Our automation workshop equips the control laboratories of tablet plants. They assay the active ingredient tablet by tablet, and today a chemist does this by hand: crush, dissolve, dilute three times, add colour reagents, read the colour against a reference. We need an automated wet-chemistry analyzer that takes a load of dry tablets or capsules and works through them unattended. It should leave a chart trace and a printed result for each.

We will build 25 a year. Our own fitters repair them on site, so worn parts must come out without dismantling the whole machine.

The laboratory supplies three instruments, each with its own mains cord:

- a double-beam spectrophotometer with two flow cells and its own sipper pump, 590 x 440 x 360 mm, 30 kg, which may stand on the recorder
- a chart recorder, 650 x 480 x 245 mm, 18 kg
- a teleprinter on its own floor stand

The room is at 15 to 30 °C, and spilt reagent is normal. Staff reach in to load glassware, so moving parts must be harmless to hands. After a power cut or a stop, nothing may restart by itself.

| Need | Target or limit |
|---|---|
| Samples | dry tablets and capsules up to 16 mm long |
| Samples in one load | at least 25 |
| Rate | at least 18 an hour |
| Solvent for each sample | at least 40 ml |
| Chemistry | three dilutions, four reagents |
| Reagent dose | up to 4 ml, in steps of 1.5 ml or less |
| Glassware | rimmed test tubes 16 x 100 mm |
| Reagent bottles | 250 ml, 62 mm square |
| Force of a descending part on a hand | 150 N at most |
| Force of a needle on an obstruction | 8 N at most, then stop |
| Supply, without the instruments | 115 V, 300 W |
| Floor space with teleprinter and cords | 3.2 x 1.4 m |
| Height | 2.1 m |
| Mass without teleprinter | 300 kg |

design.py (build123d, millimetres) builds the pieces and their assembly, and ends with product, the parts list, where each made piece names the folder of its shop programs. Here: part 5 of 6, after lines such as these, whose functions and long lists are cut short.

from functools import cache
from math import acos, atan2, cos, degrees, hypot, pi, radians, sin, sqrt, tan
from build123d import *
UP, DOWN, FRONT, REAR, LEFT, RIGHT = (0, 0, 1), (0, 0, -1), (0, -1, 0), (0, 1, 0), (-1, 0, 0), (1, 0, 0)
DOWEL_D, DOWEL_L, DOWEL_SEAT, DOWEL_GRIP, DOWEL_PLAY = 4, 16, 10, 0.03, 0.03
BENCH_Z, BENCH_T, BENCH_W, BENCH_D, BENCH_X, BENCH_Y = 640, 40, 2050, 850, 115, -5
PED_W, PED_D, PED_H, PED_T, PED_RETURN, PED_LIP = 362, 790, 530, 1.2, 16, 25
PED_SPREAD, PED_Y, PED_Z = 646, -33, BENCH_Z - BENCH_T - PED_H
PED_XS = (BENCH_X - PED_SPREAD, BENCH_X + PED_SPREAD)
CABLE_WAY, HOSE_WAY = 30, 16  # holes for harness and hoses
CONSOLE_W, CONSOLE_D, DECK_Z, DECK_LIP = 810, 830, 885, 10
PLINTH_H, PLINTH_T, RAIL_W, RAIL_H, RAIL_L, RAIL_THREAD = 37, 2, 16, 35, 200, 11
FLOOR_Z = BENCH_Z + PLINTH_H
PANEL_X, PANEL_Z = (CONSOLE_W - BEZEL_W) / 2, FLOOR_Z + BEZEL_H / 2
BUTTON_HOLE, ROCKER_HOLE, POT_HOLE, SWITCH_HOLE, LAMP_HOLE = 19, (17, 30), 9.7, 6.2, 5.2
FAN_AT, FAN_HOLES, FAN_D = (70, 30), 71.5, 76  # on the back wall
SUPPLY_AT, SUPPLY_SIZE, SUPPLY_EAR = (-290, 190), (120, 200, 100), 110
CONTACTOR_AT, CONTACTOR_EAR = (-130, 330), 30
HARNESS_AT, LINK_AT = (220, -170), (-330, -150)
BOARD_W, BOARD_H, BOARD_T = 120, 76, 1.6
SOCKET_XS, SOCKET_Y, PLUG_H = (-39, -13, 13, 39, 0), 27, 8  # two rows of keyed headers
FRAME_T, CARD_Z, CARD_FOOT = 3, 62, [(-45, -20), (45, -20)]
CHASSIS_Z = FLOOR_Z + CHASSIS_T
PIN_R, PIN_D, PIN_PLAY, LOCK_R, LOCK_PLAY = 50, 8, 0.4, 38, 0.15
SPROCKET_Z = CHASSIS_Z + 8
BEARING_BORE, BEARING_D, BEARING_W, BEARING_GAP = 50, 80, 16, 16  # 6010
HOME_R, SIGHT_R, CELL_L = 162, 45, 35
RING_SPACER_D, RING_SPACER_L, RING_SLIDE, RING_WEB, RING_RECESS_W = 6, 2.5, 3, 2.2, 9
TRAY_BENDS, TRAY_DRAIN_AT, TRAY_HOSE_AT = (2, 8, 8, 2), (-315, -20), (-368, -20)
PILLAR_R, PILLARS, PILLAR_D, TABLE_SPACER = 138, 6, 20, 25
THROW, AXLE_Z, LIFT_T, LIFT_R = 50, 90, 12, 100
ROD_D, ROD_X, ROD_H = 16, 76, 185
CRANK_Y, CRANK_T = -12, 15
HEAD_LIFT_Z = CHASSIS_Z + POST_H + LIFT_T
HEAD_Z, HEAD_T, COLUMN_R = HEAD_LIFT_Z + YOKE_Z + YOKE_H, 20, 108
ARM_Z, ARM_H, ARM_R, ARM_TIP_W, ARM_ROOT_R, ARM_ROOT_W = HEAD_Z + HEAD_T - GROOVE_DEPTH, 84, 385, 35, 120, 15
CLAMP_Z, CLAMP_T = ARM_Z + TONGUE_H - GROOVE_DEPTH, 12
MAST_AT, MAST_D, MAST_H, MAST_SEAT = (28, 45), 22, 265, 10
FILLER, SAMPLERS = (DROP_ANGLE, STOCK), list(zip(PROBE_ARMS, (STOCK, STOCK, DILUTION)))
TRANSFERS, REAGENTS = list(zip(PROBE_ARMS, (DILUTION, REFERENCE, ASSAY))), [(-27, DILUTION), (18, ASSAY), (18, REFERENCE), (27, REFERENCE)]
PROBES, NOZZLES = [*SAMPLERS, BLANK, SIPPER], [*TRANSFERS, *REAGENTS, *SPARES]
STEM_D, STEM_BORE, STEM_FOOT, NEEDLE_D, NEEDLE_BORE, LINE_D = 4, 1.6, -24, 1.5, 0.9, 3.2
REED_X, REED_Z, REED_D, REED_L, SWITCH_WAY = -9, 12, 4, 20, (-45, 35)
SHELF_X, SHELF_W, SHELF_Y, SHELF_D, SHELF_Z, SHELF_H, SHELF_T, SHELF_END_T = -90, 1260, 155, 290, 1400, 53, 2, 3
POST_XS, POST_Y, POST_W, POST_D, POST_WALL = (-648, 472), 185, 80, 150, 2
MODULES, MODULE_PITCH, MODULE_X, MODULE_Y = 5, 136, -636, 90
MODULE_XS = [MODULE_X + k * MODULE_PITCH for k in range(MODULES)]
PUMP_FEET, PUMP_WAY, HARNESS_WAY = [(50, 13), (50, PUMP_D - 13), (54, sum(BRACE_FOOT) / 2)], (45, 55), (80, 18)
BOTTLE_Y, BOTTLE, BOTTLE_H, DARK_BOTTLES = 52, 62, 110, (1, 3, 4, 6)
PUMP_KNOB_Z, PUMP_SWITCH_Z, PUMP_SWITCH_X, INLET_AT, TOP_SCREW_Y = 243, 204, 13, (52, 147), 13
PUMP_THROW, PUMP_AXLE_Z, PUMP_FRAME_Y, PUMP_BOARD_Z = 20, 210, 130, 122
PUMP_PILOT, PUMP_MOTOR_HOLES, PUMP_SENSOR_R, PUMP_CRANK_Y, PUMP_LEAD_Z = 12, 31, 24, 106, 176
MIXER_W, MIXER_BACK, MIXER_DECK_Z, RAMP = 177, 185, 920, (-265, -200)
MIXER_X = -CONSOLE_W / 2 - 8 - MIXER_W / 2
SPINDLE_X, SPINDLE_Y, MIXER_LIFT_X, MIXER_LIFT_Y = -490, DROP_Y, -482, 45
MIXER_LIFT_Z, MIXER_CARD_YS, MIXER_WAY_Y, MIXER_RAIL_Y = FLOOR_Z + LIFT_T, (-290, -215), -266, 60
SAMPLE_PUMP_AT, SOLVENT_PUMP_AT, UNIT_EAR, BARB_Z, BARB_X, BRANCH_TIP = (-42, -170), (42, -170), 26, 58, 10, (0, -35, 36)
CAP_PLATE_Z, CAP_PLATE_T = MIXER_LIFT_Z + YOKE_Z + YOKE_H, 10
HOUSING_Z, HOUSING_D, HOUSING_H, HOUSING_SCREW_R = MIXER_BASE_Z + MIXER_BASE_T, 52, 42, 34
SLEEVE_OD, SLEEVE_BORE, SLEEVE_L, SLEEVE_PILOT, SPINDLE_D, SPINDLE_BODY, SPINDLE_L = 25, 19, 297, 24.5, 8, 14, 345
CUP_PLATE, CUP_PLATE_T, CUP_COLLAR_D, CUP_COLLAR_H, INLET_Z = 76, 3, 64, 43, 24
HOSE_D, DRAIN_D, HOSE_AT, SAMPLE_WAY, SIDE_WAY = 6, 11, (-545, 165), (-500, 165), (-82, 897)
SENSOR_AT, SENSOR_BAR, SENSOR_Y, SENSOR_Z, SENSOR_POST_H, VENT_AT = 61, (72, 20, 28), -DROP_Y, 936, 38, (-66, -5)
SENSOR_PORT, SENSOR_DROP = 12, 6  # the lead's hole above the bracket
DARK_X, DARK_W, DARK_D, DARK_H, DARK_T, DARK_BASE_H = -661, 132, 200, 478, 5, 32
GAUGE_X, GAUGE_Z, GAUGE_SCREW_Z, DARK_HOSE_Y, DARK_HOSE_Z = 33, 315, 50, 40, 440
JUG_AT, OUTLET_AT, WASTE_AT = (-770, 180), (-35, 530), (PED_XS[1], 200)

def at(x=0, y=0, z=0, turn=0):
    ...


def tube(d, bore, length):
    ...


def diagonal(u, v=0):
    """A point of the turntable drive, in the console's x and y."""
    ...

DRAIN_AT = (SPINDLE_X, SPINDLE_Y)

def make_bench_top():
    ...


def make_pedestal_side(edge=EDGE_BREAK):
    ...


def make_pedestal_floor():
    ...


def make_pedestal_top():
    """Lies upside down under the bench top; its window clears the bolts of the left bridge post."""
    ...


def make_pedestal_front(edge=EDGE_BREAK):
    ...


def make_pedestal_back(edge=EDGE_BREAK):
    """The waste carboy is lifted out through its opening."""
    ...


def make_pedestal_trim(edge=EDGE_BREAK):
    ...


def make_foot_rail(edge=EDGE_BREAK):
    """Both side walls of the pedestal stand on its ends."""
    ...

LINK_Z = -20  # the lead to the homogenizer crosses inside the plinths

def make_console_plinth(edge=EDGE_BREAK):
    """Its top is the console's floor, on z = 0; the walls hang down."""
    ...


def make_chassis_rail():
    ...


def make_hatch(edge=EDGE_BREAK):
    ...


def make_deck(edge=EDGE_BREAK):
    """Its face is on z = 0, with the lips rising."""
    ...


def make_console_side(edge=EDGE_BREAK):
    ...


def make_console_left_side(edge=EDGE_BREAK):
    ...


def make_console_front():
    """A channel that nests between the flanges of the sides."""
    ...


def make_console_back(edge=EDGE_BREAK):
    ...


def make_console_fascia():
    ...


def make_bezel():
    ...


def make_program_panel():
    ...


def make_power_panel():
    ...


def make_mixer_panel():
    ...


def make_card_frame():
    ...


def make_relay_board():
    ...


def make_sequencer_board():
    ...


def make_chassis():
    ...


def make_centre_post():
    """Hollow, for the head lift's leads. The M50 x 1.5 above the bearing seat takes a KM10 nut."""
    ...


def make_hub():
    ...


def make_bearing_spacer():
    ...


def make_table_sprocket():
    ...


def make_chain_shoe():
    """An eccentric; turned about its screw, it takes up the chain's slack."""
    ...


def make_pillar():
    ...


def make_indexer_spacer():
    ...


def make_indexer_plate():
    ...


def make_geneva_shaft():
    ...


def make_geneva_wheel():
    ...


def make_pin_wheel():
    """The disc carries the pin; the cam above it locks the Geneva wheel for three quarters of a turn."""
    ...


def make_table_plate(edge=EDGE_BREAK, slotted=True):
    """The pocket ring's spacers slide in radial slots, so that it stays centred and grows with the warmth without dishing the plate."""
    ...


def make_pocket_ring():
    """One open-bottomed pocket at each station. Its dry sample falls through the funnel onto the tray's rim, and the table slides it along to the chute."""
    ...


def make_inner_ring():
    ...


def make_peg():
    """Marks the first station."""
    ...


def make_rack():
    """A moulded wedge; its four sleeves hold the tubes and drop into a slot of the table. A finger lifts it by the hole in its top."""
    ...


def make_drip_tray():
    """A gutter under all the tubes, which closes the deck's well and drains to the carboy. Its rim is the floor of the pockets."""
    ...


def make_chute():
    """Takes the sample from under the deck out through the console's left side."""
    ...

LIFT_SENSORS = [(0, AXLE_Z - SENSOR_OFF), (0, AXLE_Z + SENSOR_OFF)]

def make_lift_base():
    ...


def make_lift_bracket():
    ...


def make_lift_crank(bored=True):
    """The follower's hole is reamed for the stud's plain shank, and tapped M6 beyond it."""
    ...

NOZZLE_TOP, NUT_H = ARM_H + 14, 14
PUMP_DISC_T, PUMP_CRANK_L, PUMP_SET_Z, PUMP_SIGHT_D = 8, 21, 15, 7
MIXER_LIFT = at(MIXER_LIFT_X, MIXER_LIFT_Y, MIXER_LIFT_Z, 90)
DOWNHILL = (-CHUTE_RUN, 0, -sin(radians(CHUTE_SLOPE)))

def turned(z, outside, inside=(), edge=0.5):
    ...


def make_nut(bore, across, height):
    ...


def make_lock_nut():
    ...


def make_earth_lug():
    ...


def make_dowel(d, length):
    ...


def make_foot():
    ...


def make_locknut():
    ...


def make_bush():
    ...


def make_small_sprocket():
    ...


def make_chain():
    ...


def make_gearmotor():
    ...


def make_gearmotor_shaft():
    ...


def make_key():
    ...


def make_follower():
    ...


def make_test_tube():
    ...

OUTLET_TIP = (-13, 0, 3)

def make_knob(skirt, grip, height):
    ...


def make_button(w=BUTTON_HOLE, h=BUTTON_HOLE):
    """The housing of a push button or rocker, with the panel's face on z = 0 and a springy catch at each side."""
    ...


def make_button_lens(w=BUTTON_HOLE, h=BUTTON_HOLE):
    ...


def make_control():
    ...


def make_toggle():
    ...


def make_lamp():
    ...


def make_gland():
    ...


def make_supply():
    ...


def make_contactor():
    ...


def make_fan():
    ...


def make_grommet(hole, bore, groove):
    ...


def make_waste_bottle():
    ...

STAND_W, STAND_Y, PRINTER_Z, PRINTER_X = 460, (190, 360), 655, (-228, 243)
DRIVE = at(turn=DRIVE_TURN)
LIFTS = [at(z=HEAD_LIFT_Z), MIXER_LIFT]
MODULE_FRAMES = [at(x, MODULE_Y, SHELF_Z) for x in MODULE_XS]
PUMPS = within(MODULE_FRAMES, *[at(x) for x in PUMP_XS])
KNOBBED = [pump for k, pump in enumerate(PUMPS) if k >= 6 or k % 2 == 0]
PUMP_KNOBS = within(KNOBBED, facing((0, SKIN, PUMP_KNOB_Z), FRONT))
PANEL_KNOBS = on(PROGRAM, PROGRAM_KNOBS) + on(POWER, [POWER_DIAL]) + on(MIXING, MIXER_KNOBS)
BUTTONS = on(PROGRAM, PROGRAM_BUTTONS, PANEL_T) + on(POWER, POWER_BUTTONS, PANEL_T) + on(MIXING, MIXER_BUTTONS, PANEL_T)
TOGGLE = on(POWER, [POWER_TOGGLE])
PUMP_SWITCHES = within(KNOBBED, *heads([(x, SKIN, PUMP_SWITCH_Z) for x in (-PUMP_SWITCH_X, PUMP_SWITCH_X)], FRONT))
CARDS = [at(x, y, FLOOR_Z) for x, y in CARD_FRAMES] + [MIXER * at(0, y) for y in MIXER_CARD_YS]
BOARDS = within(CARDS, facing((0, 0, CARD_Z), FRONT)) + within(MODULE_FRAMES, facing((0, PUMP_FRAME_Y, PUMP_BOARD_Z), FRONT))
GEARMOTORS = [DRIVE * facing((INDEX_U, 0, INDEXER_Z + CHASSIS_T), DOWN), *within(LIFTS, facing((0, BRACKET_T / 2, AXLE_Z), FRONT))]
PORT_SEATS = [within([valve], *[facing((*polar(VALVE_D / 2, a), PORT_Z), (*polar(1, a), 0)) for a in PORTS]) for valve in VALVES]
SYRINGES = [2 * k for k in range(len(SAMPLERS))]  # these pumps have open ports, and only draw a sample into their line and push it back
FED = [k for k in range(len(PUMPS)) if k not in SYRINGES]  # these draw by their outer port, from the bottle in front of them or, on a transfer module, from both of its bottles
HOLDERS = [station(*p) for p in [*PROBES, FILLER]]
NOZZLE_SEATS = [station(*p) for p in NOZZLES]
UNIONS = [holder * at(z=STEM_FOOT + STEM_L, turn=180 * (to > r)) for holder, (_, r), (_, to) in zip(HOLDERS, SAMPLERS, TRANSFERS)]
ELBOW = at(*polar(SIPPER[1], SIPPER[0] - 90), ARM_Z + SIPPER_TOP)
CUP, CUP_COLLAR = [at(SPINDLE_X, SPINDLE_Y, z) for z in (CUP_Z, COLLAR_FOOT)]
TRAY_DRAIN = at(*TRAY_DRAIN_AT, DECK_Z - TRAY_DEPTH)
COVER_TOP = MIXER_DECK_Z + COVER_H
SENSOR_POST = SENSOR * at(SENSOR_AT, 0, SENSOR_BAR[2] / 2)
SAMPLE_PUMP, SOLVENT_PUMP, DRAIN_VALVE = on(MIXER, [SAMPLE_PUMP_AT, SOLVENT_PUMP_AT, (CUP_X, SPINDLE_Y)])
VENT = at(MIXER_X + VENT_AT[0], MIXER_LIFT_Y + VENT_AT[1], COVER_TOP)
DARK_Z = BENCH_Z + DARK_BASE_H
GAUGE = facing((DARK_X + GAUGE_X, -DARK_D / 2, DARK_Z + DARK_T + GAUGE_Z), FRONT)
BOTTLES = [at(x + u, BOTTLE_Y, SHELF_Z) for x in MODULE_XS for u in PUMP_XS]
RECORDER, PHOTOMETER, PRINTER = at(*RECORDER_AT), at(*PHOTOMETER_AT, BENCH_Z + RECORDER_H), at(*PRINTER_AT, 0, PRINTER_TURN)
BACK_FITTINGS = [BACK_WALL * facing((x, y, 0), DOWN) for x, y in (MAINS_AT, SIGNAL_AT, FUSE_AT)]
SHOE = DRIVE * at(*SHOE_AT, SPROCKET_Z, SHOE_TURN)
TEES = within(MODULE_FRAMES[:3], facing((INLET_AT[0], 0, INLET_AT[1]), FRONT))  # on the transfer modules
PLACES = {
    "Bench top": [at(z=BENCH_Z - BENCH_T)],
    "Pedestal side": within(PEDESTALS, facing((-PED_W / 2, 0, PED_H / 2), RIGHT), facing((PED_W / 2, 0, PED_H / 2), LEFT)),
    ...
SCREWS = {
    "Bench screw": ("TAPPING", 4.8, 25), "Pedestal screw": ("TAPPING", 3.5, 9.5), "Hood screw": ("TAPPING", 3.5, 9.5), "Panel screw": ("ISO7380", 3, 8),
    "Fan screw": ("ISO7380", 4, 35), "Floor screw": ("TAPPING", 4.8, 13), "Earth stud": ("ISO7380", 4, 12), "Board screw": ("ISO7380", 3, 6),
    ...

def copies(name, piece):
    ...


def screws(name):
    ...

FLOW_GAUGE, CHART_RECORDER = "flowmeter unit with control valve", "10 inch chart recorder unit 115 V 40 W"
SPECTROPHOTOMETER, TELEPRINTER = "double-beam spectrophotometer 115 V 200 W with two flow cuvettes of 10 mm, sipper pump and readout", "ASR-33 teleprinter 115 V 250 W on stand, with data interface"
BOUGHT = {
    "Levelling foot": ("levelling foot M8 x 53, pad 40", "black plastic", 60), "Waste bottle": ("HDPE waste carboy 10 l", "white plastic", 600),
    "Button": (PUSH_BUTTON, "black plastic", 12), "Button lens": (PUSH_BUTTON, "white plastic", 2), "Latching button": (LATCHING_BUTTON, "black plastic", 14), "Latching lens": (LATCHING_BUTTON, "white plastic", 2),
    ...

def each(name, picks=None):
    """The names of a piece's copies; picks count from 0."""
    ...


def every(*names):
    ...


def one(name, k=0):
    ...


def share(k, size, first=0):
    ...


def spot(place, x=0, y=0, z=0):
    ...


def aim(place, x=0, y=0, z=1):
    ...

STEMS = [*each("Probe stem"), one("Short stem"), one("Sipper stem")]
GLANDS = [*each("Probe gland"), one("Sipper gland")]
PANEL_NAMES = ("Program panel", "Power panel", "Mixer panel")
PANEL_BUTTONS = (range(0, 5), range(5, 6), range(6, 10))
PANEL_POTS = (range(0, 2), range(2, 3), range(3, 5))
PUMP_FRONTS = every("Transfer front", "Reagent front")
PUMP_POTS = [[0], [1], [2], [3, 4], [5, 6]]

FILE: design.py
# ---- Order of assembly

def put(some, way=UP, travel=60, **more):
    return [{"put": each(some) if isinstance(some, str) else some, **(more or {"from": list(way), "travel": travel})}]


def fit(name, picks=None, travel=None, back=False, along=None):
    """Steps that bring copies along their own axis, one step for each direction; along names the other part of a bought unit."""
    ways = {}
    for copy in each(name, picks):
        k = int(copy.rpartition("-")[2]) - 1
        ways.setdefault(tuple(aim(PLACES[name][k], z=-1 if back else 1)), []).extend([copy, *([one(along, k)] if along else [])])
    return [step for way, some in ways.items() for step in put(some, way, travel or SCREWS[name][2] + 3)]


def group(name, steps, way=UP, travel=100, **more):
    return [{"group": name, "steps": steps}, *put([f"@{name}"], way, travel, **more)]


def pedestal_steps(k):
    steps = put(each("Pedestal floor", k)) + put(each("Foot rail", share(k, 2)), DOWN) + fit("Pedestal side", share(k, 2), 60, back=True)
    steps += put(each("Pedestal front", k), UP, PED_H) + put(each("Pedestal top", k)) + put(each("Pedestal trim", share(k, 2)), FRONT) + put(each("Levelling foot", share(k, 4)), DOWN)
    return group(f"pedestal {k + 1}", steps)


def earth_stack(k):
    return [one("Earth washer", k), one("Earth nut", 2 * k), one("Earth lug", k), one("Earth nut", 2 * k + 1)]


def panel_steps(k):
    steps = put(PANEL_NAMES[k]) + put("Weld stud", REAR, 20) * (k == 1) + fit("Button", PANEL_BUTTONS[k], 40, along="Button lens")
    steps += fit("Potentiometer", PANEL_POTS[k], 30, back=True) + fit("Panel nut", PANEL_POTS[k], 25) + fit("Knob", PANEL_POTS[k], 25)
    power = fit("Latching button", None, 40, along="Latching lens") + fit("Rocker", None, 40, along="Rocker lens") + fit("Toggle", None, 25, back=True) + fit("Switch nut", 0, 20)
    steps += [fit("Lamp", None, 15, back=True), power + [step for copy in earth_stack(2) for step in put([copy], REAR, 15)], []][k]
    inside = [[0, 115, 0], [(40, -40)[k], 0, 0], [0, 0, -250]] if k < 2 else [[0, 115, 0], [0, 0, -250]]
    return group(f"panel {k + 1}", steps, path=inside) + fit("Bezel", k, 30) + put(each("Panel screw", share(k, 4)), path=inside)


def lift_steps(k):
    front, rear = aim(LIFTS[k], 0, -1, 0), aim(LIFTS[k], 0, 1, 0)
    stand = put(each("Lift base", k)) + put(each("Guide rod", share(k, 2))) + fit("Rod set screw", share(k, 2), 20) + put(each("Lift bracket", k)) + fit("Bracket screw", share(k, 2))
    steps = group(f"lift stand {k + 1}", stand, UP, 150) + fit(("Lift base screw", "Lift foot screw")[k])
    steps += fit("Gearmotor", k + 1, 45, back=True, along="Gearmotor shaft") + fit("Gearmotor screw", share(k + 1, 4)) + fit("Photocell", share(k + 1, 2), 45) + fit("Photocell nut", share(k + 1, 2), 90)
    steps += put(each("Key", k + 1), aim(LIFTS[k], 1, 0, 0), 10) + put(each("Lift crank", k), front, 30) + fit("Set screw", k + 3, 10)
    yoke = put(each("Lift yoke", k)) + put(each("Dowel", share(k, 2, 4)), UP, 15)
    for n in share(k, 2):
        yoke += group(f"guide {n + 1}", put(each("Guide block", n)) + put(each("Ball bush", 2 * n), DOWN, 35) + put(each("Ball bush", 2 * n + 1), UP, 35), rear, 60)
    return steps + fit("Cam follower", k, 35) + group(f"carriage {k + 1}", yoke + fit("Guide block screw", share(k, 4)))


def card_steps(picks, boards):
    return put(each("Card frame", picks)) + fit("Floor screw", [6 + 2 * k + n for k in picks for n in (0, 1)]) + put(boards, FRONT, 30) + fit("Board screw", [n for k in picks for n in share(k, 4)], 40)


def head_steps():
    steps = put("Head plate") + put(each("Shroud", 0), RIGHT, 120) + put(each("Shroud", 1), LEFT, 120) + fit("Shroud screw") + put("Mast") + put("Head hub", UP, MAST_H)
    steps += put(every("Probe arm", "Arm")) + put("Clamp disc", UP, MAST_H) + fit("Arm screw") + put("Arm knob", UP, 70)
    for k in range(len(PROBES)):
        stem = put(STEMS[k:k + 1]) + (put(each("Needle", k), DOWN, 30) if k < 4 else []) + put(each("Depth collar", k), UP, 150) + fit("Stem set screw", k) + put(each("Probe magnet", k), UP, 150)
        probe = put(each("Probe block", k)) + put(each("Probe switch", k), DOWN, 40) + put(each("Probe spring", k), DOWN, 80) + group(f"stem {k + 1}", stem, DOWN, 160) + put(GLANDS[k:k + 1], DOWN, 170)
        steps += group(f"probe {k + 1}", probe, DOWN, 160)
    steps += put(each("Probe block", 5), DOWN, 90) + put("Sample nozzle", DOWN, 30) + put("Sample line ring", DOWN, 10) + put("Thumb screw", UP, 20) + put(every("Union", "Sipper elbow", "Line sleeve"), UP, 20)
    return steps + put("Nozzle", DOWN, 105) + put("Nozzle nut", UP, 20) + put("Line ring", UP, 110) + put("Line plug", UP, 12) + fit("Tube nut", None, 12)


def earth_steps(k):
    way = [{"from": list(UP), "travel": 15}, {"path": [[0, -40, 0], [0, 0, -200]]}][k]
    return fit("Earth stud", k) + [{"put": [copy], **way} for copy in earth_stack(k)]


def hatch_steps(picks):
    return fit("Hatch", picks, 30) + fit("Hatch screw", [n for k in picks for n in share(k, 4)])


def console_steps():
    post = put("Centre post") + put(each("Dowel", (0, 1)), DOWN, 15) + put(each("Dowel", (2, 3)), UP, 15)
    chassis = put("Chassis") + group("centre post", post) + fit("Centre post screw") + fit("Bush", 0, 15) + fit("Photocell", (0, 1), 45) + fit("Photocell nut", (0, 1), 35)
    rotor = put("Hub") + fit("Hub bearing inner", 1, 60, True, "Hub bearing outer") + put("Bearing spacer", DOWN) + fit("Hub bearing inner", 0, 30, True, "Hub bearing outer")
    rotor += put("Table sprocket", DOWN) + fit("Hub screw") + put("Pillar") + fit("Pillar screw")
    indexer = put("Indexer plate") + fit("Bush", 1, 15) + fit("Gearmotor", 0, 45, True, "Gearmotor shaft") + fit("Gearmotor screw", range(4)) + put(each("Key", 0), aim(DRIVE, 1, 0, 0), 10) + put("Geneva shaft", DOWN, 20)
    indexer += put("Geneva wheel", DOWN, 80) + fit("Set screw", 0, 10) + group("pin wheel", put("Pin wheel") + put("Geneva pin"), DOWN, 70) + fit("Set screw", 2, 10) + put("Small sprocket", DOWN, 40) + fit("Set screw", 1, 10)
    hood = put("Console front") + put("Console fascia", FRONT) + put("Console left side", LEFT) + put("Console side", RIGHT) + put("Console back", REAR) + put("Deck")
    hood += put("Chute", DOWNHILL, 110) + panel_steps(0) + panel_steps(1)
    hood += put("Fan", FRONT, 30) + fit("Fan screw") + fit("Fan nut", None, 15) + put(every("Gland", "Fuse holder"), REAR, 40) + put("Gland nut", FRONT, 35) + earth_steps(1)
    table = put("Table plate") + put("Pocket ring") + fit("Ring spacer", None, 10) + fit("Ring screw") + put("Peg") + fit("Peg screw")
    steps = put("Console plinth") + put(each("Chassis rail", range(3)), DOWN) + earth_steps(0) + fit("Large grommet", (0, 1), 10) + fit("Grommet", (0, 3 + MODULES), 10) + fit("Plinth screw", range(3))
    steps += group("chassis", chassis) + fit("Chassis screw") + group("rotor", rotor) + put("Locknut", UP, 30)
    steps += put("Indexer spacer") + group("indexer", indexer) + fit("Indexer screw") + [{"put": each("Chain"), "in_place": "wound"}]
    steps += put("Shoe spacer", UP, 20) + put("Chain shoe", aim(SHOE, 0, 1, 0), 30) + fit("Shoe screw")
    steps += put(every("Supply", "Contactor")) + fit("Floor screw", range(6)) + card_steps((0, 1), [one("Sequencer board"), one("Relay board")]) + lift_steps(0)
    steps += group("hood", hood, UP, 420) + fit("Hood screw", range(4)) + hatch_steps(range(4)) + group("tray", put("Drip tray") + put("Tray drain", DOWN, 20), UP, 300)
    steps += group("table", table, UP, 200) + put("Inner ring", UP, 200) + put("Table spacer", UP, 40) + fit("Table screw")
    return steps + put("Rack") + put("Test tube", UP, 110) + group("head", head_steps(), UP, 200) + put("Head plate screw", UP, 90)


def mixer_steps():
    post = put("Cap plate") + put("Lift post") + fit("Lift post screw", (0, 1))
    hood = put("Mixer deck") + put("Mixer left side", LEFT) + put("Mixer right side", RIGHT) + put("Spout", LEFT, 20) + put("Mixer front", DOWN, 220) + put("Lift cover") + put("Post wiper", UP, 10)
    hood += put("Vent union") + put("Vent nut", path=[[0, 0, -60], [40, 0, 0], [0, 0, -320]]) + put("Sensor bracket", RIGHT) + fit("Sensor screw") + put("Sensor post") + fit("Sample photocell", None, 45) + fit("Photocell nut", 6 + len(PUMPS), 15)
    hood += fit("Grommet", 2, 10) + panel_steps(2) + put("Cup plate") + fit("Small grommet", share(0, 2, len(PUMPS)), 10)
    collar = put("Cup collar") + put("Cup seal", DOWN, 15) + put("Collar pin", REAR, 15)
    # The upper bearings go onto the bare shaft, and into the housing by their outer rings. The foot's bearing follows while an anvil still reaches the shaft's top; the motor comes after it.
    shaft = put("Spindle") + fit("Spindle bearing inner", 0, 45, along="Spindle bearing outer") + put("Spindle spacer") + fit("Spindle bearing inner", 1, 25, along="Spindle bearing outer")
    spindle = put("Spindle housing") + group("spindle shaft", shaft, UP, SPINDLE_L + HOUSING_H) + put("Sleeve", DOWN, SLEEVE_L + 10) + put("Sleeve clip", DOWN, SLEEVE_L)
    spindle += fit("Spindle bearing inner", 2, 25, True, "Spindle bearing outer") + put("Lip seal", DOWN, 15)
    spindle += put("Coupling", UP, 40) + fit("Spindle motor", None, 30, along="Spindle motor shaft") + put("Cutter", DOWN, 20) + fit("Cutter screw")
    cover = put("Mixer cover") + put(each("Mixer cover side", 0), LEFT) + put(each("Mixer cover side", 1), RIGHT) + fit("Cover top screw")
    steps = put("Mixer plinth") + put(each("Chassis rail", 3), DOWN) + fit("Large grommet", 2, 10) + fit("Grommet", 1, 10) + fit("Plinth screw", 3) + card_steps([3], each("Relay board", 2)) + card_steps([2], each("Relay board", 1))
    steps += put(every("Sample pump", "Solvent pump", "Drain valve")) + fit("Floor screw", range(14, 20)) + put("Cup", UP, 20) + lift_steps(1) + group("lift post", post) + fit("Cap plate screw")
    steps += group("mixer hood", hood, UP, 500) + fit("Hood screw", range(4, 8)) + put("Lift cover front", UP, 100) + fit("Lift cover screw") + fit("Small grommet", len(PUMPS) + 2, 10) + hatch_steps((4, 5))
    steps += group("collar", collar, UP, 160) + put("Mixer base") + fit("Lift post screw", (2, 3))
    return steps + group("spindle", spindle, UP, SPINDLE_L) + fit("Spindle motor screw") + group("mixer cover", cover, UP, 180) + fit("Mixer cover screw")


def module_steps(k):
    pair, pots = share(k, 2), PUMP_POTS[k]
    steps = put(each("Pump frame", k)) + fit("Small grommet", pair, 10) + fit("Pump motor", pair, 30, True, "Pump motor shaft") + fit("Pump motor screw", share(k, 4)) + fit("Photocell", share(k, 2, 6), 45) + fit("Photocell nut", share(k, 2, 6), 30)
    steps += put(each("Pump crank", pair), FRONT, 25) + fit("Pump set screw", pair, 10) + put(each("Crank pin", pair), FRONT, 15) + put(each("Relay board", len(CARDS) + k - 1), FRONT, 30) + fit("Board screw", share(len(CARDS) + k, 4), 40)
    steps += put(each("Pump case", k), REAR, 220)
    for n in pair:
        valve = put(each("Valve block", n)) + put(each("Rod seal", n), DOWN, 15) + put(each("Rod gland", n), DOWN, 15) + put(each("Barrel seal", n), UP, 10)
        valve += fit("Port union", share(SYRINGES.index(n), 2), 20) if n in SYRINGES else fit("Check valve", FED.index(n), 20) + fit("Outlet valve", FED.index(n), 20)
        steps += group(f"valve {n + 1}", valve, path=[[0, 0, -16], [0, -80, 0]]) + group(f"barrel {n + 1}", put(each("Barrel nut", n)) + put(each("Barrel", n)), UP, 30) + put(each("Pump yoke", n), FRONT, 30)
        steps += group(f"plunger {n + 1}", put(each("Pump rod", n)) + put(each("Plunger", n), UP, 15) + put(each("Plunger seal", n), UP, 65) + put(each("Plunger cap", n)), UP, 170)
        steps += fit("Rod pin", n, 15)
    front = put(PUMP_FRONTS[k:k + 1]) + fit("Stroke switch", pots, 30, back=True) + fit("Panel nut", [len(PANEL_KNOBS) + n for n in pots], 25) + fit("Pump knob", pots, 25)
    front += fit("Pump switch", [m for n in pots for m in share(n, 2)], 20, back=True) + fit("Switch nut", [m for n in pots for m in share(n, 2, 1)], 12)
    front += put(each("Line tee", k), FRONT, 20) + fit("Switch nut", 1 + len(PUMP_SWITCHES) + k, 12) if k < len(TEES) else []
    steps += group(f"pump front {k + 1}", front, FRONT) + fit("Pump top screw", pair)
    return steps + group(f"guard {k + 1}", put(each("Guard plate", k)) + put(each("Guard tube", pair)), UP, 170) + fit("Guard screw", pair)


def unit(trade):
    return every(*[name for name, (sold_as, _, _) in BOUGHT.items() if sold_as == trade])


def assembly_order():
    steps = pedestal_steps(0) + pedestal_steps(1) + put("Bench top") + fit("Bench screw")
    for k in range(2):
        steps += group(f"post {k + 1}", put(each("Bridge post", k)) + put(each("Post cap", 2 * k), DOWN) + put(each("Post cap", 2 * k + 1)))
    steps += put("Post washer", DOWN, 10) + put(each("Post bolt", (0, 1)), path=[[0, 0, -90], [0, 300, 0]]) + fit("Post bolt", (2, 3))
    shelf = put("Shelf") + fit("Large grommet", 3, 10) + fit("Grommet", share(0, MODULES, 3), 10) + fit("Shelf end", None, 30) + put("Shelf fascia", FRONT) + put(every("Cheek", "Inner cheek")) + fit("Cheek screw")
    steps += group("shelf", shelf) + fit("Shelf bolt") + put("Raceway") + fit("Raceway screw")
    for k in range(MODULES):
        steps += group(f"module {k + 1}", module_steps(k), UP, 320)
    steps += fit("Module screw", None, 70) + group("console", console_steps(), FRONT, 900) + group("homogenizer", mixer_steps(), FRONT, 700)
    steps += put("Bench washer", DOWN, 10) + fit("Bench bolt", (0, 1)) + put(each("Bench bolt", (2, 3)), path=[[0, 0, -90], [0, 450, 0]])
    steps += put("Pedestal back", REAR) + fit("Pedestal screw") + put(each("Waste bottle", 0), path=[[0, 0, 55], [PED_XS[0] - DRAIN_AT[0], 0, 0], [0, 620, 0]])
    steps += put(each("Waste bottle", 1), path=[[0, 0, 55], [0, 320, 0]])
    housing = put(each("Housing lid", 0)) + put("Housing base", DOWN) + put("Housing front") + put(unit(FLOW_GAUGE), FRONT) + fit("Gauge screw") + put("Vacuum pump", UP, 480) + put("Housing side", UP, 480)
    housing += group("lid", put(each("Housing lid", 1)) + put("Lid plug", DOWN))
    steps += group("vacuum housing", housing, LEFT, 300) + fit("Housing screw") + put("Solvent jug", LEFT, 200) + put(every("Pale bottle", "Dark bottle"), FRONT, 100)
    return steps + put(unit(CHART_RECORDER), UP, 300) + put(unit(SPECTROPHOTOMETER), RIGHT, 650) + put(unit(TELEPRINTER), RIGHT, 300) + put("Outlet box", REAR)


# ---- Cables and lines

CORD, GREY_LEAD, LINE, DARK_LINE = "black rubber", "grey plastic", "white plastic", "black plastic"
CORES = ((-1, "red plastic"), (1, DARK_LINE))
EARTH_LEAD, TOP_ROW, LOW_ROW, PUMP_BOARD = "green plastic", SOCKET_Y, -SOCKET_Y, len(CARDS)
UNDER_FLOOR, UNDER_BENCH, UNDER_SHELF, BEHIND_BENCH = FLOOR_Z + LINK_Z, BENCH_Z - BENCH_T - 28, SHELF_Z - 22, 460

def cable(d, finish, *runs, bend=3.6):
    """Each run is a body and the corners that it carries; the cable hangs free from one run to the next."""
    through = []
    for body, corners in runs:
        points = [Vector(p) for p in corners]
        legs = [b - a for a, b in zip(points, points[1:])]
        ways = [leg.normalized() for leg in legs]
        wanted = [0, *(bend * d * tan(radians(a.get_angle(b)) / 2) for a, b in zip(ways, ways[1:])), 0]
        room = [min(1, 0.98 * leg.length / (wanted[k] + wanted[k + 1] or 1)) for k, leg in enumerate(legs)]
        marks = [(points[0], ways[0])]
        for k in range(1, len(legs)):
            back = wanted[k] * min(room[k - 1], room[k])
            marks += [(points[k] - ways[k - 1] * back, ways[k - 1]), (points[k] + ways[k] * back, ways[k])]
        through += [[body, [round(v, 2) for v in p], [round(v, 4) for v in way]] for p, way in [*marks, (points[-1], ways[-1])]]
    return {"d": d, "finish": finish, "through": through}


def fixed(d, finish, *corners, bend=3.6):
    return cable(d, finish, ("frame", corners), bend=bend)


def plug(board, column, row, lead):
    """A header of a board, and the corner that lies lead in front of it."""
    return [spot(BOARDS[board], SOCKET_XS[column], row, BOARD_T + z) for z in (PLUG_H, PLUG_H + lead)]


def along(place, *points):
    return [spot(place, *p) for p in points]


def panel_leads(parts, hub):
    """A pair of cores from the back of each control, given with its depth, to the point where they meet."""
    ends = [(spot(place, z=-depth), spot(place, z=-depth - 9)) for place, depth in parts]
    ways = [[end, corner, (hub[0], hub[1] - 9, hub[2]), hub] for end, corner in ends]
    return [fixed(1.5, finish, *[(x + 1.25 * side, y, z) for x, y, z in way]) for way in ways for side, finish in CORES]


def mains_cables():
    outlet = PLACES["Outlet box"][0]
    sockets = [along(outlet, (x, -70, z), (x, -30.5, z)) for z in (32, 74) for x in (-24, 24)]
    gland, signal = [along(fitting, (0, 0, -24), (0, 0, 60)) for fitting in BACK_FITTINGS[:2]]
    x, y, z = gland[0]
    fuse, rocker = spot(BACK_FITTINGS[2], z=-32), spot(PLACES["Rocker"][0], z=-30)
    supply_back, supply_side = SUPPLY_AT[1] + SUPPLY_SIZE[1] / 2, SUPPLY_AT[0] + SUPPLY_SIZE[0] / 2

    def round_the_wall(shift):
        high = DECK_Z - 25 + shift
        return [(fuse[0] + 30, 388, high), (375, 388, high), (375, -345, high), (rocker[0], -345, rocker[2] + shift), (rocker[0], rocker[1], rocker[2] + shift)]

    photometer, recorder = [along(PHOTOMETER, (u, 425, 120), (u, 500, 120)) for u in (-240, -180, -120, 200)], [along(RECORDER, (u, 479, 120), (u, 560, 120)) for u in (-131, -60)]
    floor_lug, wall_lug, panel_lug = [along(lug, (17, 0, 2), (35, 0, 2)) for lug in PLACES["Earth lug"]]
    lx, _, lz = wall_lug[1]
    printer = [along(PRINTER, (u, 420, 200), (u, STAND_Y[1], 200)) for u in (-60, 60)]
    return [
        fixed(8, CORD, *gland, (-170, 475, 560), (-212, 450, 170), (-170, 440, 4), (-340, 400, 4), (-340, 660, 4), (-130, 680, 4), (-150, 430, 14), *sockets[0], bend=9),
        fixed(2.5, EARTH_LEAD, gland[0], (x, 360, z), (lx, 360, lz), *wall_lug[::-1]),
        fixed(2.5, EARTH_LEAD, *wall_lug, (lx, 335, lz), (lx, 335, 700), (floor_lug[1][0], 325, 700), *floor_lug[::-1]),
        fixed(2.5, EARTH_LEAD, *floor_lug, (-110, 375, 690), (-250, 375, 700), (-250, supply_back, 700)),
        fixed(2.5, EARTH_LEAD, *wall_lug, (lx, 380, lz), (lx, 380, DECK_Z - 17), (panel_lug[0][0], 380, DECK_Z - 17), (*panel_lug[0][:2], DECK_Z - 17), panel_lug[0]),
        fixed(2.5, DARK_LINE, gland[0], (x, 365, z), (fuse[0], 365, z), fuse),
        fixed(2.5, DARK_LINE, (fuse[0] + 6.5, 388, z), (fuse[0] + 30, 388, z), *round_the_wall(4)),
        fixed(2.5, DARK_LINE, *round_the_wall(-4)[::-1], (-290, 370, DECK_Z - 29), (-290, 320, 750), (-290, supply_back, 750)),
        fixed(2.5, LINE, gland[0], (x, 372, z), (x, 372, 760), (-270, 372, 760), (-270, supply_back, 760)),
        fixed(7, GREY_LEAD, (supply_side, 265, 715), (-190, 265, 715), (-190, 320, 715), (CONTACTOR_AT[0] - 20, 320, 715)),
        fixed(4, GREY_LEAD, (FAN_AT[0] - 40, 398, 790), (-190, 398, 790), (-190, 280, 750), (supply_side, 280, 750)),
        fixed(5, GREY_LEAD, *plug(0, 2, TOP_ROW, 40), (390, -160, 790), (390, 365, 790), (signal[0][0], 365, z), *signal, (560, 470, 760), *photometer[0][::-1]),
        fixed(7, CORD, *photometer[1], (630, BEHIND_BENCH, 700), (580, 450, 360), (290, 450, 200), (290, 450, 70), (350, 540, 4), (270, 660, 4), (190, 260, 4), (130, 430, 14), (0, 380, 40), *sockets[2], bend=9),
        fixed(5, GREY_LEAD, *photometer[2], *recorder[0][::-1], bend=9),
        fixed(7, CORD, *recorder[1], (700, BEHIND_BENCH, 700), (600, 450, 300), (480, 450, 60), (340, 450, 260), (340, 470, 4), (170, 300, 4), (50, 240, 4), (-90, 330, 4), *sockets[1], bend=9),
        fixed(7, CORD, *photometer[3], (1010, BEHIND_BENCH, 720), (980, 450, 4), (1240, 470, 4), (1400, 580, 4), (1700, 620, 4), (1680, 100, 4), *printer[0], bend=12),
        fixed(7, CORD, *printer[1][::-1], (1800, 100, 4), (1740, 630, 4), (1400, 588, 4), (1240, 478, 4), (900, 420, 12), (480, 420, 4), (600, 560, 4), (330, 500, 12), (190, 290, 12), (120, 440, 24), (40, 420, 60), *sockets[3], bend=9),
    ]


def lift_leads(lift):
    """The last corners of the leads to a crank lift's motor and lower photocell, and the link to the upper one."""
    low, high = (z for _, z in LIFT_SENSORS)
    tail = CRANK_Y + 2 + CELL_L
    link = along(lift, (0, tail, low), (0, tail + 14, low), (42, tail + 14, low), (42, tail + 14, high), (0, tail + 14, high), (0, tail, high))
    return along(lift, (0, 70, 16), (0, 70, AXLE_Z - 25)), along(lift, (0, tail + 20, low), (0, tail, low)), fixed(3, GREY_LEAD, *link)


def console_cables():
    hx, hy = HARNESS_AT
    program, power = [(x, -335, PANEL_Z + 25) for x in (-PANEL_X, PANEL_X)]
    start, stop = along(BUTTONS[5], (0, 0, -30), (0, 0, -50)), along(BUTTONS[6], (0, 0, -30), (0, 0, -200))
    home, pin = [spot(place, z=-CELL_L) for place in PLACES["Photocell"][:2]]
    motor, cell, link = lift_leads(LIFTS[0])
    arch = HEAD_LIFT_Z + 16
    contactor_front = CONTACTOR_AT[1] - 25

    hub = (*SWITCH_WAY, CLAMP_Z + CLAMP_T + 10)

    def down(first, x, y, z):
        return [*first, (hx + x, first[1][1], first[1][2]), (hx + x, hy + y, first[1][2]), (hx + x, hy + y, z)]

    def switch_leads(holder, r):
        corners = [(REED_X, 0, REED_Z + REED_L), (REED_X, 0, ARM_H + 28), (REED_X - 12, 14, ARM_H + 28), (115 - r, 14, ARM_H + 6)]
        return [cable(1, finish, ("head", [*along(holder, *[(x, y + 0.8 * side, z) for x, y, z in corners]), (*hub[:2], hub[2] + 22), hub])) for side, finish in CORES]

    return [
        fixed(7, GREY_LEAD, (-130, contactor_front, 712), (-130, 200, 712), (-200, 130, 712), (-200, -195, 712), *plug(0, 0, LOW_ROW, 75)[::-1]),
        fixed(4, "red plastic", *stop, (-212, -205, stop[1][2]), (-212, 135, 727), (-140, 207, 727), (-140, contactor_front, 727)),
        fixed(3, "red plastic", *start, *along(BUTTONS[6], (-5, 0, -50), (-5, 0, -30))),
        *panel_leads([(p, 30) for p in BUTTONS[:5]] + [(p, 14) for p in PANEL_KNOBS[:2]] + [(p, 4) for p in PLACES["Lamp"]], program),
        fixed(7, GREY_LEAD, program, (program[0], -230, PANEL_Z), *plug(0, 0, TOP_ROW, 110)[::-1]),
        *panel_leads([(PANEL_KNOBS[2], 14), (TOGGLE[0], 12)], power),
        fixed(5, GREY_LEAD, power, (power[0], -280, power[2]), *plug(0, 1, TOP_ROW, 80)[::-1]),
        fixed(3, GREY_LEAD, *plug(0, 3, TOP_ROW, 58), (hx + 6, hy - 5, 766), (hx + 6, hy - 5, BENCH_Z + 4), (*diagonal(HOME_R, -150), BENCH_Z + 4), (*home[:2], BENCH_Z + 4), home),
        fixed(5, GREY_LEAD, *plug(0, 1, LOW_ROW, 25), (210, -145, 730), (210, 0, 712), *plug(1, 0, LOW_ROW, 30)[::-1]),
        fixed(4, GREY_LEAD, *plug(1, 1, TOP_ROW, 25), (378, 5, 772), (378, 120, 772), *along(GEARMOTORS[0], (0, 110, -65), (0, 25, -65))),
        fixed(3, GREY_LEAD, *down(plug(1, 0, TOP_ROW, 40), 6, 4, UNDER_FLOOR), (*diagonal(350, -140), UNDER_FLOOR), (*pin[:2], UNDER_FLOOR), pin),
        fixed(4, GREY_LEAD, *down(plug(1, 2, TOP_ROW, 48), 0, 7, UNDER_FLOOR), (0, 3, UNDER_FLOOR), (0, 3, arch), *motor),
        fixed(3, GREY_LEAD, *down(plug(1, 3, TOP_ROW, 56), -6, 4, UNDER_FLOOR), (-4, -3, UNDER_FLOOR), (-4, -3, arch), (-4, cell[0][1], arch), *cell),
        link,
        cable(3, GREY_LEAD, ("frame", [*down(plug(1, 3, TOP_ROW, 64), 0, -8, UNDER_FLOOR - 5), (4, -3, UNDER_FLOOR - 5), (4, -3, arch - 6), (4, SWITCH_WAY[1], arch - 6), (*SWITCH_WAY, arch - 6), (*SWITCH_WAY, arch + 40)]),
              ("head", [(*SWITCH_WAY, HEAD_Z - 20), hub])),
        *[lead for holder, (_, r) in zip(HOLDERS, PROBES) for lead in switch_leads(holder, r)],
    ]


def mixer_cables():
    motor, cell, link = lift_leads(MIXER_LIFT)
    left, right, (way_y, way_z) = MIXER_X - MIXER_W / 2 + 10, MIXER_X + MIXER_W / 2 - 12, SIDE_WAY
    front, rear = MIXER_CARD_YS
    controls = [(p, 30) for p in BUTTONS[7:]] + [(p, 14) for p in PANEL_KNOBS[3:]]
    over = FLOOR_Z + CARD_Z + 58
    under_cap, post = CAP_PLATE_Z - 24, (SPINDLE_X, MIXER_LIFT_Y)
    loop_start = [*plug(2, 3, LOW_ROW, 30), (MIXER_X + 39, front - 40, 820), (-540, -230, 820), (-540, -75, 820), (-540, -75, 850)]
    loop_end = [(-540, post[1], under_cap), (*post, under_cap), (*post, HOUSING_Z + 100), (SPINDLE_X, SPINDLE_Y + 28.5, HOUSING_Z + 100)]
    sensor = along(SENSOR_POST, (0, 0, CELL_L - SENSOR_DROP - SENSOR_BAR[2]), (0, 0, SENSOR_PORT), (0, 45, SENSOR_PORT))
    valve = plug(2, 2, TOP_ROW, 22)

    def over_the_card(column, lead, pump):
        start, end = plug(3, column, TOP_ROW, lead), spot(pump, 0, -25, 37)
        return [*start, (*start[1][:2], over), (*end[:2], over), end]

    return [
        fixed(6, GREY_LEAD, *plug(0, 2, LOW_ROW, 88), (-250, -208, 712), (*LINK_AT, 712), (*LINK_AT, UNDER_FLOOR), (-440, LINK_AT[1], UNDER_FLOOR), (MIXER_X + 20, -210, UNDER_FLOOR), (MIXER_X + 6, MIXER_WAY_Y, UNDER_FLOOR),
              (MIXER_X + 6, MIXER_WAY_Y, 712), *plug(3, 0, LOW_ROW, MIXER_CARD_YS[1] - MIXER_WAY_Y - 10)[::-1], bend=3.2),
        fixed(6, GREY_LEAD, *plug(3, 3, LOW_ROW, 25), (MIXER_X + 20, rear - 35, 740), (left, rear - 35, 740), (left, front - 40, 712), *plug(2, 0, LOW_ROW, 30)[::-1], bend=3.2),
        *[lead for n in (0, 1) for lead in panel_leads(controls[n::2], plug(2, 1 + n, LOW_ROW, 1)[0])],
        fixed(4, GREY_LEAD, *plug(2, 1, TOP_ROW, 22), (left, front - 32, 766), (left, -150, 766), (left, -70, motor[0][2]), *motor),
        fixed(3, GREY_LEAD, *plug(2, 0, TOP_ROW, 14), (left + 5, front - 24, 766), (left + 5, -100, 766), (cell[0][0], 0, cell[0][2]), *cell),
        link,
        fixed(4, GREY_LEAD, *valve, (right, *valve[1][1:]), (right, -150, 766), (right, SPINDLE_Y + 35, DRAIN_VALVE.position.Z + 22), spot(DRAIN_VALVE, 14, 35, 22)),
        fixed(4, GREY_LEAD, *over_the_card(1, 15, SOLVENT_PUMP)),
        fixed(4, GREY_LEAD, *over_the_card(2, 20, SAMPLE_PUMP)),
        fixed(4, GREY_LEAD, *plug(3, 4, TOP_ROW, 26), (left + 10, rear - 36, 790), (-565, -170, 800), (-565, way_y, 850), (-565, way_y, way_z - 3.5), (DARK_X, way_y, way_z - 3.5), (DARK_X, way_y, 810), (DARK_X, -50, 800), (DARK_X, -50, DARK_Z + DARK_T + 94)),
        fixed(HOSE_D, LINE, *sensor[1:], (-385, 165, 1060), (-440, 165, 1140), (*HOSE_AT, 1080), (*HOSE_AT, 860), (left, 120, 860), (left, rear - 45, 860), (left, rear - 45, 810), *plug(3, 0, TOP_ROW, 35)[::-1]),
        fixed(1.5, GREY_LEAD, *sensor[:2]),
        cable(6, GREY_LEAD, ("frame", loop_start), ("mixer", loop_end)),
    ]


def pump_cables():
    hx, hy = HARNESS_AT[0] - 2, HARNESS_AT[1] - 4
    start, last = plug(0, 3, LOW_ROW, 56), plug(PUMP_BOARD + MODULES - 1, 3, LOW_ROW, 40)
    way_y, way_z = MODULE_Y + HARNESS_WAY[0], SHELF_Z + HARNESS_WAY[1]
    riser = [(POST_XS[1], POST_Y, z) for z in (UNDER_BENCH, way_z)]
    cables = [fixed(7, GREY_LEAD, *start, (hx, hy, start[1][2]), (hx, hy, UNDER_BENCH), *riser, (60, way_y, way_z), (last[1][0], way_y, way_z), *last[::-1])]
    cables += [fixed(6, GREY_LEAD, *plug(PUMP_BOARD + k + 1, 0, LOW_ROW, 30), *plug(PUMP_BOARD + k, 3, LOW_ROW, 30)[::-1]) for k in range(MODULES - 1)]
    hole_z, cell_y, cell_z = PUMP_LEAD_Z, PUMP_CRANK_Y + PUMP_DISC_T + 2 + CELL_L, PUMP_AXLE_Z + PUMP_SENSOR_R
    for k, pump in enumerate(PUMPS):
        board, right = PUMP_BOARD + k // 2, k % 2
        out = 1 if right else -1
        for side, finish in CORES:
            pin = [(x + 2 * side, y, z) for x, y, z in plug(board, 1 + right, TOP_ROW, 10)]
            cables.append(fixed(1.5, finish, *pin, *along(pump, (-2 * out, 110, hole_z + side), (-2 * out, 178 - 2 * side, hole_z + side), (-2 * out, 178 - 2 * side, PUMP_AXLE_Z - 16.5))))
        cell = along(pump, (2 * out, 110, hole_z), (2 * out, 145, hole_z), (24 * out, cell_y + 14, hole_z + 12), (24 * out, cell_y + 14, cell_z), (0, cell_y + 14, cell_z), (0, cell_y, cell_z))
        cables.append(fixed(3, GREY_LEAD, *plug(board, 3 * right, TOP_ROW, 10), *cell))
        if pump in KNOBBED:
            n = KNOBBED.index(pump)
            switches = [(PUMP_SWITCHES[m], 12) for m in share(n, 2)]
            split = 1 if k in SYRINGES else 2  # a transfer module's second button primes its diluent pump
            cables += panel_leads([(PUMP_KNOBS[n], 14), *switches[:split]], plug(board, 1 + right, LOW_ROW, 1)[0]) + panel_leads(switches[split:], plug(board, 2, LOW_ROW, 1)[0])
    return cables


def valve_line(pump, port):
    """From a port's fitting to a point under it, at the height of the module's inlet holes."""
    tip, corner = along(PORT_SEATS[pump][port], (0, 0, 16), (0, 0, 28))
    return [tip, corner, (*corner[:2], SHELF_Z + INLET_AT[1])]


def head_line(k, port, angle, top):
    """From pump k down through the shelf, in a free loop to the mast, and out along an arm toward top."""
    hole = Vector(MODULE_XS[k // 2] + PUMP_WAY[0], MODULE_Y + PUMP_WAY[1]) + Vector(polar(3, 180 * (k % 2)))
    lane, side = 66 + 3.5 * k, 1 if angle > 0 else -1
    hang, sag = MAST_AT[0] + side * (95 + 25 * (k % 5)), UNDER_SHELF - 55 - 15 * (k % 4)
    hung = [*valve_line(k, port), (hole.X, hole.Y, SHELF_Z + 40), (hole.X, hole.Y, UNDER_SHELF), (hole.X, lane, UNDER_SHELF), (hang, lane, UNDER_SHELF), (hang, lane, sag)]
    mast = Vector(MAST_AT) + Vector(polar(MAST_D / 2 + 2.5 + 3.3 * (k % 2), angle - 100 + side * 4 * (k % 5)))
    carried = [(mast.X, mast.Y, HEAD_Z + MAST_H + 5), (mast.X, mast.Y, ARM_Z + ARM_H + 8), (*polar(120, angle - 90), ARM_Z + ARM_H + 40), top]
    return hung, carried


def liquid_lines():
    lines = []
    for k, tee in zip(FED, TEES):  # both bottles of a transfer module feed its diluent pump, and drain together
        left, right = [along(BOTTLES[n], (0, 0, 3), (0, 0, BOTTLE_H + 22)) for n in (k - 1, k)]
        lines += [fixed(LINE_D, LINE, *left, *along(tee, (-INLET_AT[0], 0, 7), (-7, 0, 7))),
                  fixed(LINE_D, LINE, *right, *along(tee, (0, 0, 26), (0, 0, 9))),
                  fixed(LINE_D, LINE, *along(tee, (0, 0, -3), (0, 0, -30)), *valve_line(k, 1)[::-1])]
    for k in FED[len(TEES):]:
        x, z = MODULE_XS[k // 2] + INLET_AT[0] * (2 * (k % 2) - 1), SHELF_Z + INLET_AT[1]
        lines.append(fixed(LINE_D, LINE, *along(BOTTLES[k], (0, 0, 3), (0, 0, BOTTLE_H + 22)), (x, MODULE_Y - 18, z), (x, MODULE_Y + 30, z), *valve_line(k, k % 2)[::-1]))
    # A transfer module: diluent pump, syringe, holding line, the double check valve on the probe, and a short line to the nozzle on the same arm.
    # The holding line takes 3 ml, so the 1.2 ml of sample that a stroke draws into it never reach the syringe; the diluent then flushes it all out.
    for n, k in enumerate(SYRINGES):
        probe, bight = f"probe {n + 1}", along(MODULE_FRAMES[n], (18, 59, 235), (-18, 59, 235))
        hung, carried = head_line(k, 0, SAMPLERS[n][0], spot(HOLDERS[n], -65, 0, 165))
        lines += [fixed(LINE_D, LINE, *valve_line(k + 1, 0)[:2], *bight, *valve_line(k, 1)[1::-1]),
                  cable(LINE_D, LINE, ("frame", hung), ("head", carried), (probe, along(PLACES["Tube nut"][n], (-25, 0, 30), (0, 0, 30), (0, 0, 0)))),
                  cable(LINE_D, LINE, (probe, along(UNIONS[n] * at(*OUTLET_TIP), (6, 0, 0), (-10, 0, 0))), ("head", along(NOZZLE_SEATS[n], (0, 0, NOZZLE_TOP + 8), (0, 0, -30))))]
    for n, k in enumerate(FED[len(SYRINGES):], len(TRANSFERS)):
        hung, carried = head_line(k, 1 - k % 2, NOZZLES[n][0], spot(NOZZLE_SEATS[n], z=NOZZLE_TOP + 26))
        lines.append(cable(LINE_D, LINE if k % 2 else DARK_LINE, ("frame", hung), ("head", [*carried, spot(NOZZLE_SEATS[n], z=-30)])))
    sipper = along(ELBOW, (-6, 0, 9), (-36, 0, 9), (-36, 50, -5), (40, 130, -30))
    lines.append(cable(LINE_D, LINE, ("probe 5", sipper), ("frame", [(490, 0, 1345), (560, 0, 1320), (540, 0, 1190), (480, -20, 1070), (480, -60, 985), spot(PHOTOMETER, -294, 200, 100)]), bend=5))
    blank = along(PLACES["Line sleeve"][0], (0, 0, 1), (0, 0, 110))
    behind = [(230, 0, UNDER_SHELF - 45), (250, 40, UNDER_SHELF - 45), (390, 60, UNDER_SHELF - 12), (390, 280, UNDER_SHELF - 12), (480, 280, UNDER_SHELF - 12), (480, 280, 1034), *along(PHOTOMETER, (-270, 555, 150), (-270, 423, 150))]
    lines.append(cable(LINE_D, LINE, ("probe 4", blank), ("frame", behind)))
    waste = along(PHOTOMETER, (-48, 424, 100), (-48, 470, 100))
    return lines + [fixed(6, LINE, *waste, (WASTE_AT[0], BEHIND_BENCH, 900), (WASTE_AT[0], BEHIND_BENCH, 520), (*WASTE_AT, 520), (*WASTE_AT, PED_Z + 330))]


def mixer_lines():
    gauge, hose_z, (way_y, way_z) = spot(GAUGE), DARK_Z + DARK_T + DARK_HOSE_Z, SIDE_WAY
    inlet, outlet, vent = along(CUP_COLLAR, (0, -18, INLET_Z), (0, -62, INLET_Z)), along(CUP_COLLAR, (0, 18, INLET_Z), (0, 80, INLET_Z)), spot(VENT)
    gutter = (DRAIN_AT[0] + 15, DRAIN_AT[1])
    (solvent_out, solvent_in), (sample_out, sample_in) = [[along(pump, (x, 4, BARB_Z), (x, 4, BARB_Z + rise)) for x, rise in ((-BARB_X, 30), (BARB_X, 40))] for pump in (SOLVENT_PUMP, SAMPLE_PUMP)]
    riser = [*sample_out, (-558, -140, 880), (-558, 130, 880), (*SAMPLE_WAY, 880), (*SAMPLE_WAY, UNDER_SHELF - 10), (-300, 50, UNDER_SHELF - 10), (-240, 40, UNDER_SHELF - 50)]
    return [
        # Solvent: jug, flowmeter, solvent pump, collar
        fixed(6, LINE, (*JUG_AT, BENCH_Z + 8), (*JUG_AT, BENCH_Z + 400), (-760, DARK_HOSE_Y, hose_z), (-690, DARK_HOSE_Y, hose_z), (gauge[0], -60, gauge[2]), gauge),
        fixed(6, DARK_LINE, (gauge[0], gauge[1] + 2, gauge[2]), (gauge[0], -72, gauge[2]), (gauge[0] + 5, way_y, way_z + 2.5), (-535, way_y, way_z + 2.5), (-535, -200, 850), (solvent_in[0][0], -200, 850), *solvent_in[::-1]),
        fixed(6, DARK_LINE, *solvent_out, (*inlet[1][:2], 830), *inlet[::-1]),
        # Vapour: collar, union, trap and vacuum pump, which blows off through the housing's spare holes
        fixed(6, LINE, *outlet, (vent[0], outlet[1][1], outlet[1][2] + 10), (*vent[:2], COVER_TOP - 35), (*vent[:2], hose_z), (DARK_X, DARK_HOSE_Y, hose_z), (DARK_X, 45, DARK_Z + DARK_T + 305), bend=4),
        # Homogenate: the drain valve's branch, sample pump, nozzle
        fixed(LINE_D, LINE, *along(DRAIN_VALVE * at(*BRANCH_TIP), (0, 0, 0), (0, -12, 0), (-15, -12, 30)), *sample_in[::-1]),
        cable(LINE_D, LINE, ("frame", riser), ("head", along(HOLDERS[-1], (-70, 0, 130), (0, 0, 110), (0, 0, -62)))),
        # Waste: drain valve and drip tray to the left carboy
        fixed(DRAIN_D, LINE, spot(DRAIN_VALVE, z=-14), (*DRAIN_AT, PED_Z + 330)),
        fixed(DRAIN_D, LINE, *along(TRAY_DRAIN, (0, 0, -22), (0, 0, -45)), (*TRAY_HOSE_AT, FLOOR_Z + 28), (*TRAY_HOSE_AT, UNDER_BENCH - 10), (*gutter, PED_Z + 430), (*gutter, PED_Z + 330)),
    ]


if __name__ == "__main__":
    assembly = Compound(children=[
        *copies("Bench top", make_bench_top()),  # Bench top
        *copies("Pedestal side", make_pedestal_side()),  # Pedestal side
        *copies("Pedestal floor", make_pedestal_floor()),  # Pedestal floor
        *copies("Pedestal top", make_pedestal_top()),  # Pedestal top
        *copies("Pedestal front", make_pedestal_front()),  # Pedestal front
        *copies("Pedestal back", make_pedestal_back()),  # Pedestal back
        *copies("Pedestal trim", make_pedestal_trim()),  # Pedestal trim
        *copies("Foot rail", make_foot_rail()),  # Foot rail
        *copies("Levelling foot", make_foot()),  # Levelling foot
        *screws("Bench screw"),  # Bench screw
        *screws("Pedestal screw"),  # Pedestal screw
        *copies("Waste bottle", make_waste_bottle()),  # Waste bottle
        *copies("Bench washer", tube(15, 5.3, PED_T)),  # Bench washer
        *screws("Bench bolt"),  # Bench bolt
        *copies("Console plinth", make_console_plinth()),  # Console plinth
        *copies("Chassis rail", make_chassis_rail()),  # Chassis rail
        *copies("Deck", make_deck()),  # Deck
        *copies("Console side", make_console_side()),  # Console side
        *copies("Console left side", make_console_left_side()),  # Console left side
        *copies("Console front", make_console_front()),  # Console front
        *copies("Console back", make_console_back()),  # Console back
        *copies("Console fascia", make_console_fascia()),  # Console fascia
        *screws("Hood screw"),  # Hood screw
        *screws("Plinth screw"),  # Plinth screw
        *copies("Hatch", make_hatch()),  # Hatch
        *screws("Hatch screw"),  # Hatch screw
        *copies("Bezel", make_bezel()),  # Bezel
        *copies("Program panel", make_program_panel()),  # Program panel
        *copies("Power panel", make_power_panel()),  # Power panel
        *copies("Mixer panel", make_mixer_panel()),  # Mixer panel
        *screws("Panel screw"),  # Panel screw
        *copies("Button", make_button()),  # Button
        *copies("Button lens", make_button_lens()),  # Button lens
        *copies("Latching button", make_button()),  # Latching button
        *copies("Latching lens", make_button_lens()),  # Latching lens
        *copies("Rocker", make_button(*ROCKER_HOLE)),  # Rocker
        *copies("Rocker lens", make_button_lens(*ROCKER_HOLE)),  # Rocker lens
        *copies("Toggle", make_toggle()),  # Toggle
        *copies("Switch nut", make_nut(6, 8, 2)),  # Switch nut
        *copies("Lamp", make_lamp()),  # Lamp
        *copies("Potentiometer", make_control()),  # Potentiometer
        *copies("Stroke switch", make_control()),  # Stroke switch
        *copies("Panel nut", make_nut(9.5, 12.7, 2.4)),  # Panel nut
        *copies("Knob", make_knob(30, 22, 21)),  # Knob
        *copies("Fan", make_fan()),  # Fan
        *screws("Fan screw"),  # Fan screw
        *copies("Fan nut", make_lock_nut()),  # Fan nut
        *copies("Gland", make_gland()),  # Gland
        *copies("Fuse holder", turned(-32, [(13, -8), (16, 0), (20, 3), (14, 12)])),  # Fuse holder
        *copies("Gland nut", make_nut(16, 22, 5)),  # Gland nut
        *copies("Supply", make_supply()),  # Supply
        *copies("Contactor", make_contactor()),  # Contactor
        *screws("Floor screw"),  # Floor screw
        *screws("Earth stud"),  # Earth stud
        *copies("Weld stud", turned(0, [(5.5, 0.8), (4, 12)], edge=0.2)),  # Weld stud
        *copies("Earth washer", tube(8, 4.3, 0.5)),  # Earth washer
        *copies("Earth nut", make_nut(4, 7, 3.2)),  # Earth nut
        *copies("Earth lug", make_earth_lug()),  # Earth lug
        *copies("Large grommet", make_grommet(CABLE_WAY, 24, PLINTH_T)),  # Large grommet
        *copies("Grommet", make_grommet(16, 12, PLINTH_T)),  # Grommet
        *copies("Small grommet", make_grommet(12, 8, FRAME_T)),  # Small grommet
        *copies("Drip tray", make_drip_tray()),  # Drip tray
        *copies("Tray drain", turned(-22, [(8, -2), (24, 0)], [(6, 0)])),  # Tray drain
        *copies("Chute", make_chute()),  # Chute
        *copies("Card frame", make_card_frame()),  # Card frame
        *copies("Sequencer board", make_sequencer_board()),  # Sequencer board
        *copies("Relay board", make_relay_board()),  # Relay board
        *screws("Board screw"),  # Board screw
        *copies("Chassis", make_chassis()),  # Chassis
        *screws("Chassis screw"),  # Chassis screw
        *copies("Centre post", make_centre_post()),  # Centre post
        *screws("Centre post screw"),  # Centre post screw
        *copies("Dowel", make_dowel(DOWEL_D, DOWEL_L)),  # Dowel
        *copies("Hub", make_hub()),  # Hub
        *copies("Hub bearing inner", tube(59, BEARING_BORE, BEARING_W)),  # Hub bearing inner
        *copies("Hub bearing outer", turned(0, [(BEARING_D, BEARING_W)], [(59.2, BEARING_W)])),  # Hub bearing outer
        *copies("Bearing spacer", make_bearing_spacer()),  # Bearing spacer
        *copies("Locknut", make_locknut()),  # Locknut
        *copies("Table sprocket", make_table_sprocket()),  # Table sprocket
        *screws("Hub screw"),  # Hub screw
        *copies("Pillar", make_pillar()),  # Pillar
        *screws("Pillar screw"),  # Pillar screw
        *copies("Chain", make_chain()),  # Chain
        *copies("Shoe spacer", tube(16, 6.4, SPROCKET_Z - CHASSIS_Z)),  # Shoe spacer
        *copies("Chain shoe", make_chain_shoe()),  # Chain shoe
        *screws("Shoe screw"),  # Shoe screw
        *copies("Small sprocket", make_small_sprocket()),  # Small sprocket
        *copies("Geneva shaft", make_geneva_shaft()),  # Geneva shaft
        *copies("Geneva wheel", make_geneva_wheel()),  # Geneva wheel
        *copies("Pin wheel", make_pin_wheel()),  # Pin wheel
        *copies("Geneva pin", make_dowel(PIN_D, 16)),  # Geneva pin
        *copies("Bush", make_bush()),  # Bush
        *copies("Indexer spacer", make_indexer_spacer()),  # Indexer spacer
        *copies("Indexer plate", make_indexer_plate()),  # Indexer plate
        *screws("Indexer screw"),  # Indexer screw
        *screws("Set screw"),  # Set screw
        *copies("Gearmotor", make_gearmotor()),  # Gearmotor
        *copies("Gearmotor shaft", make_gearmotor_shaft()),  # Gearmotor shaft
        *copies("Key", make_key()),  # Key
        *screws("Gearmotor screw"),  # Gearmotor screw
        *copies("Photocell", turned(-CELL_L, [(8, 0)])),  # Photocell
        *copies("Sample photocell", turned(-CELL_L, [(8, 0)])),  # Sample photocell
        *copies("Photocell nut", make_nut(8, 13, 4)),  # Photocell nut
        *copies("Table plate", make_table_plate()),  # Table plate
        *copies("Pocket ring", make_pocket_ring()),  # Pocket ring
        *copies("Ring spacer", tube(RING_SPACER_D, 4.3, RING_SPACER_L)),  # Ring spacer
        *screws("Ring screw"),  # Ring screw
        *copies("Inner ring", make_inner_ring()),  # Inner ring
        *copies("Table spacer", tube(8.5, 6.4, TABLE_SPACER)),  # Table spacer
        *screws("Table screw"),  # Table screw
        *copies("Peg", make_peg()),  # Peg
        *screws("Peg screw"),  # Peg screw
        *copies("Rack", make_rack()),  # Rack
        *copies("Test tube", make_test_tube()),  # Test tube
        *copies("Lift base", make_lift_base()),  # Lift base

        *screws("Lift base screw"),  # Lift base screw
        *screws("Lift foot screw"),  # Lift foot screw
        *copies("Lift bracket", make_lift_bracket()),  # Lift bracket
        *screws("Bracket screw"),  # Bracket screw
        *copies("Guide rod", turned(0, [(ROD_D, ROD_H + LIFT_T)], edge=1)),  # Guide rod
        *screws("Rod set screw"),  # Rod set screw
        *copies("Lift crank", make_lift_crank()),  # Lift crank
        *copies("Cam follower", make_follower()),  # Cam follower
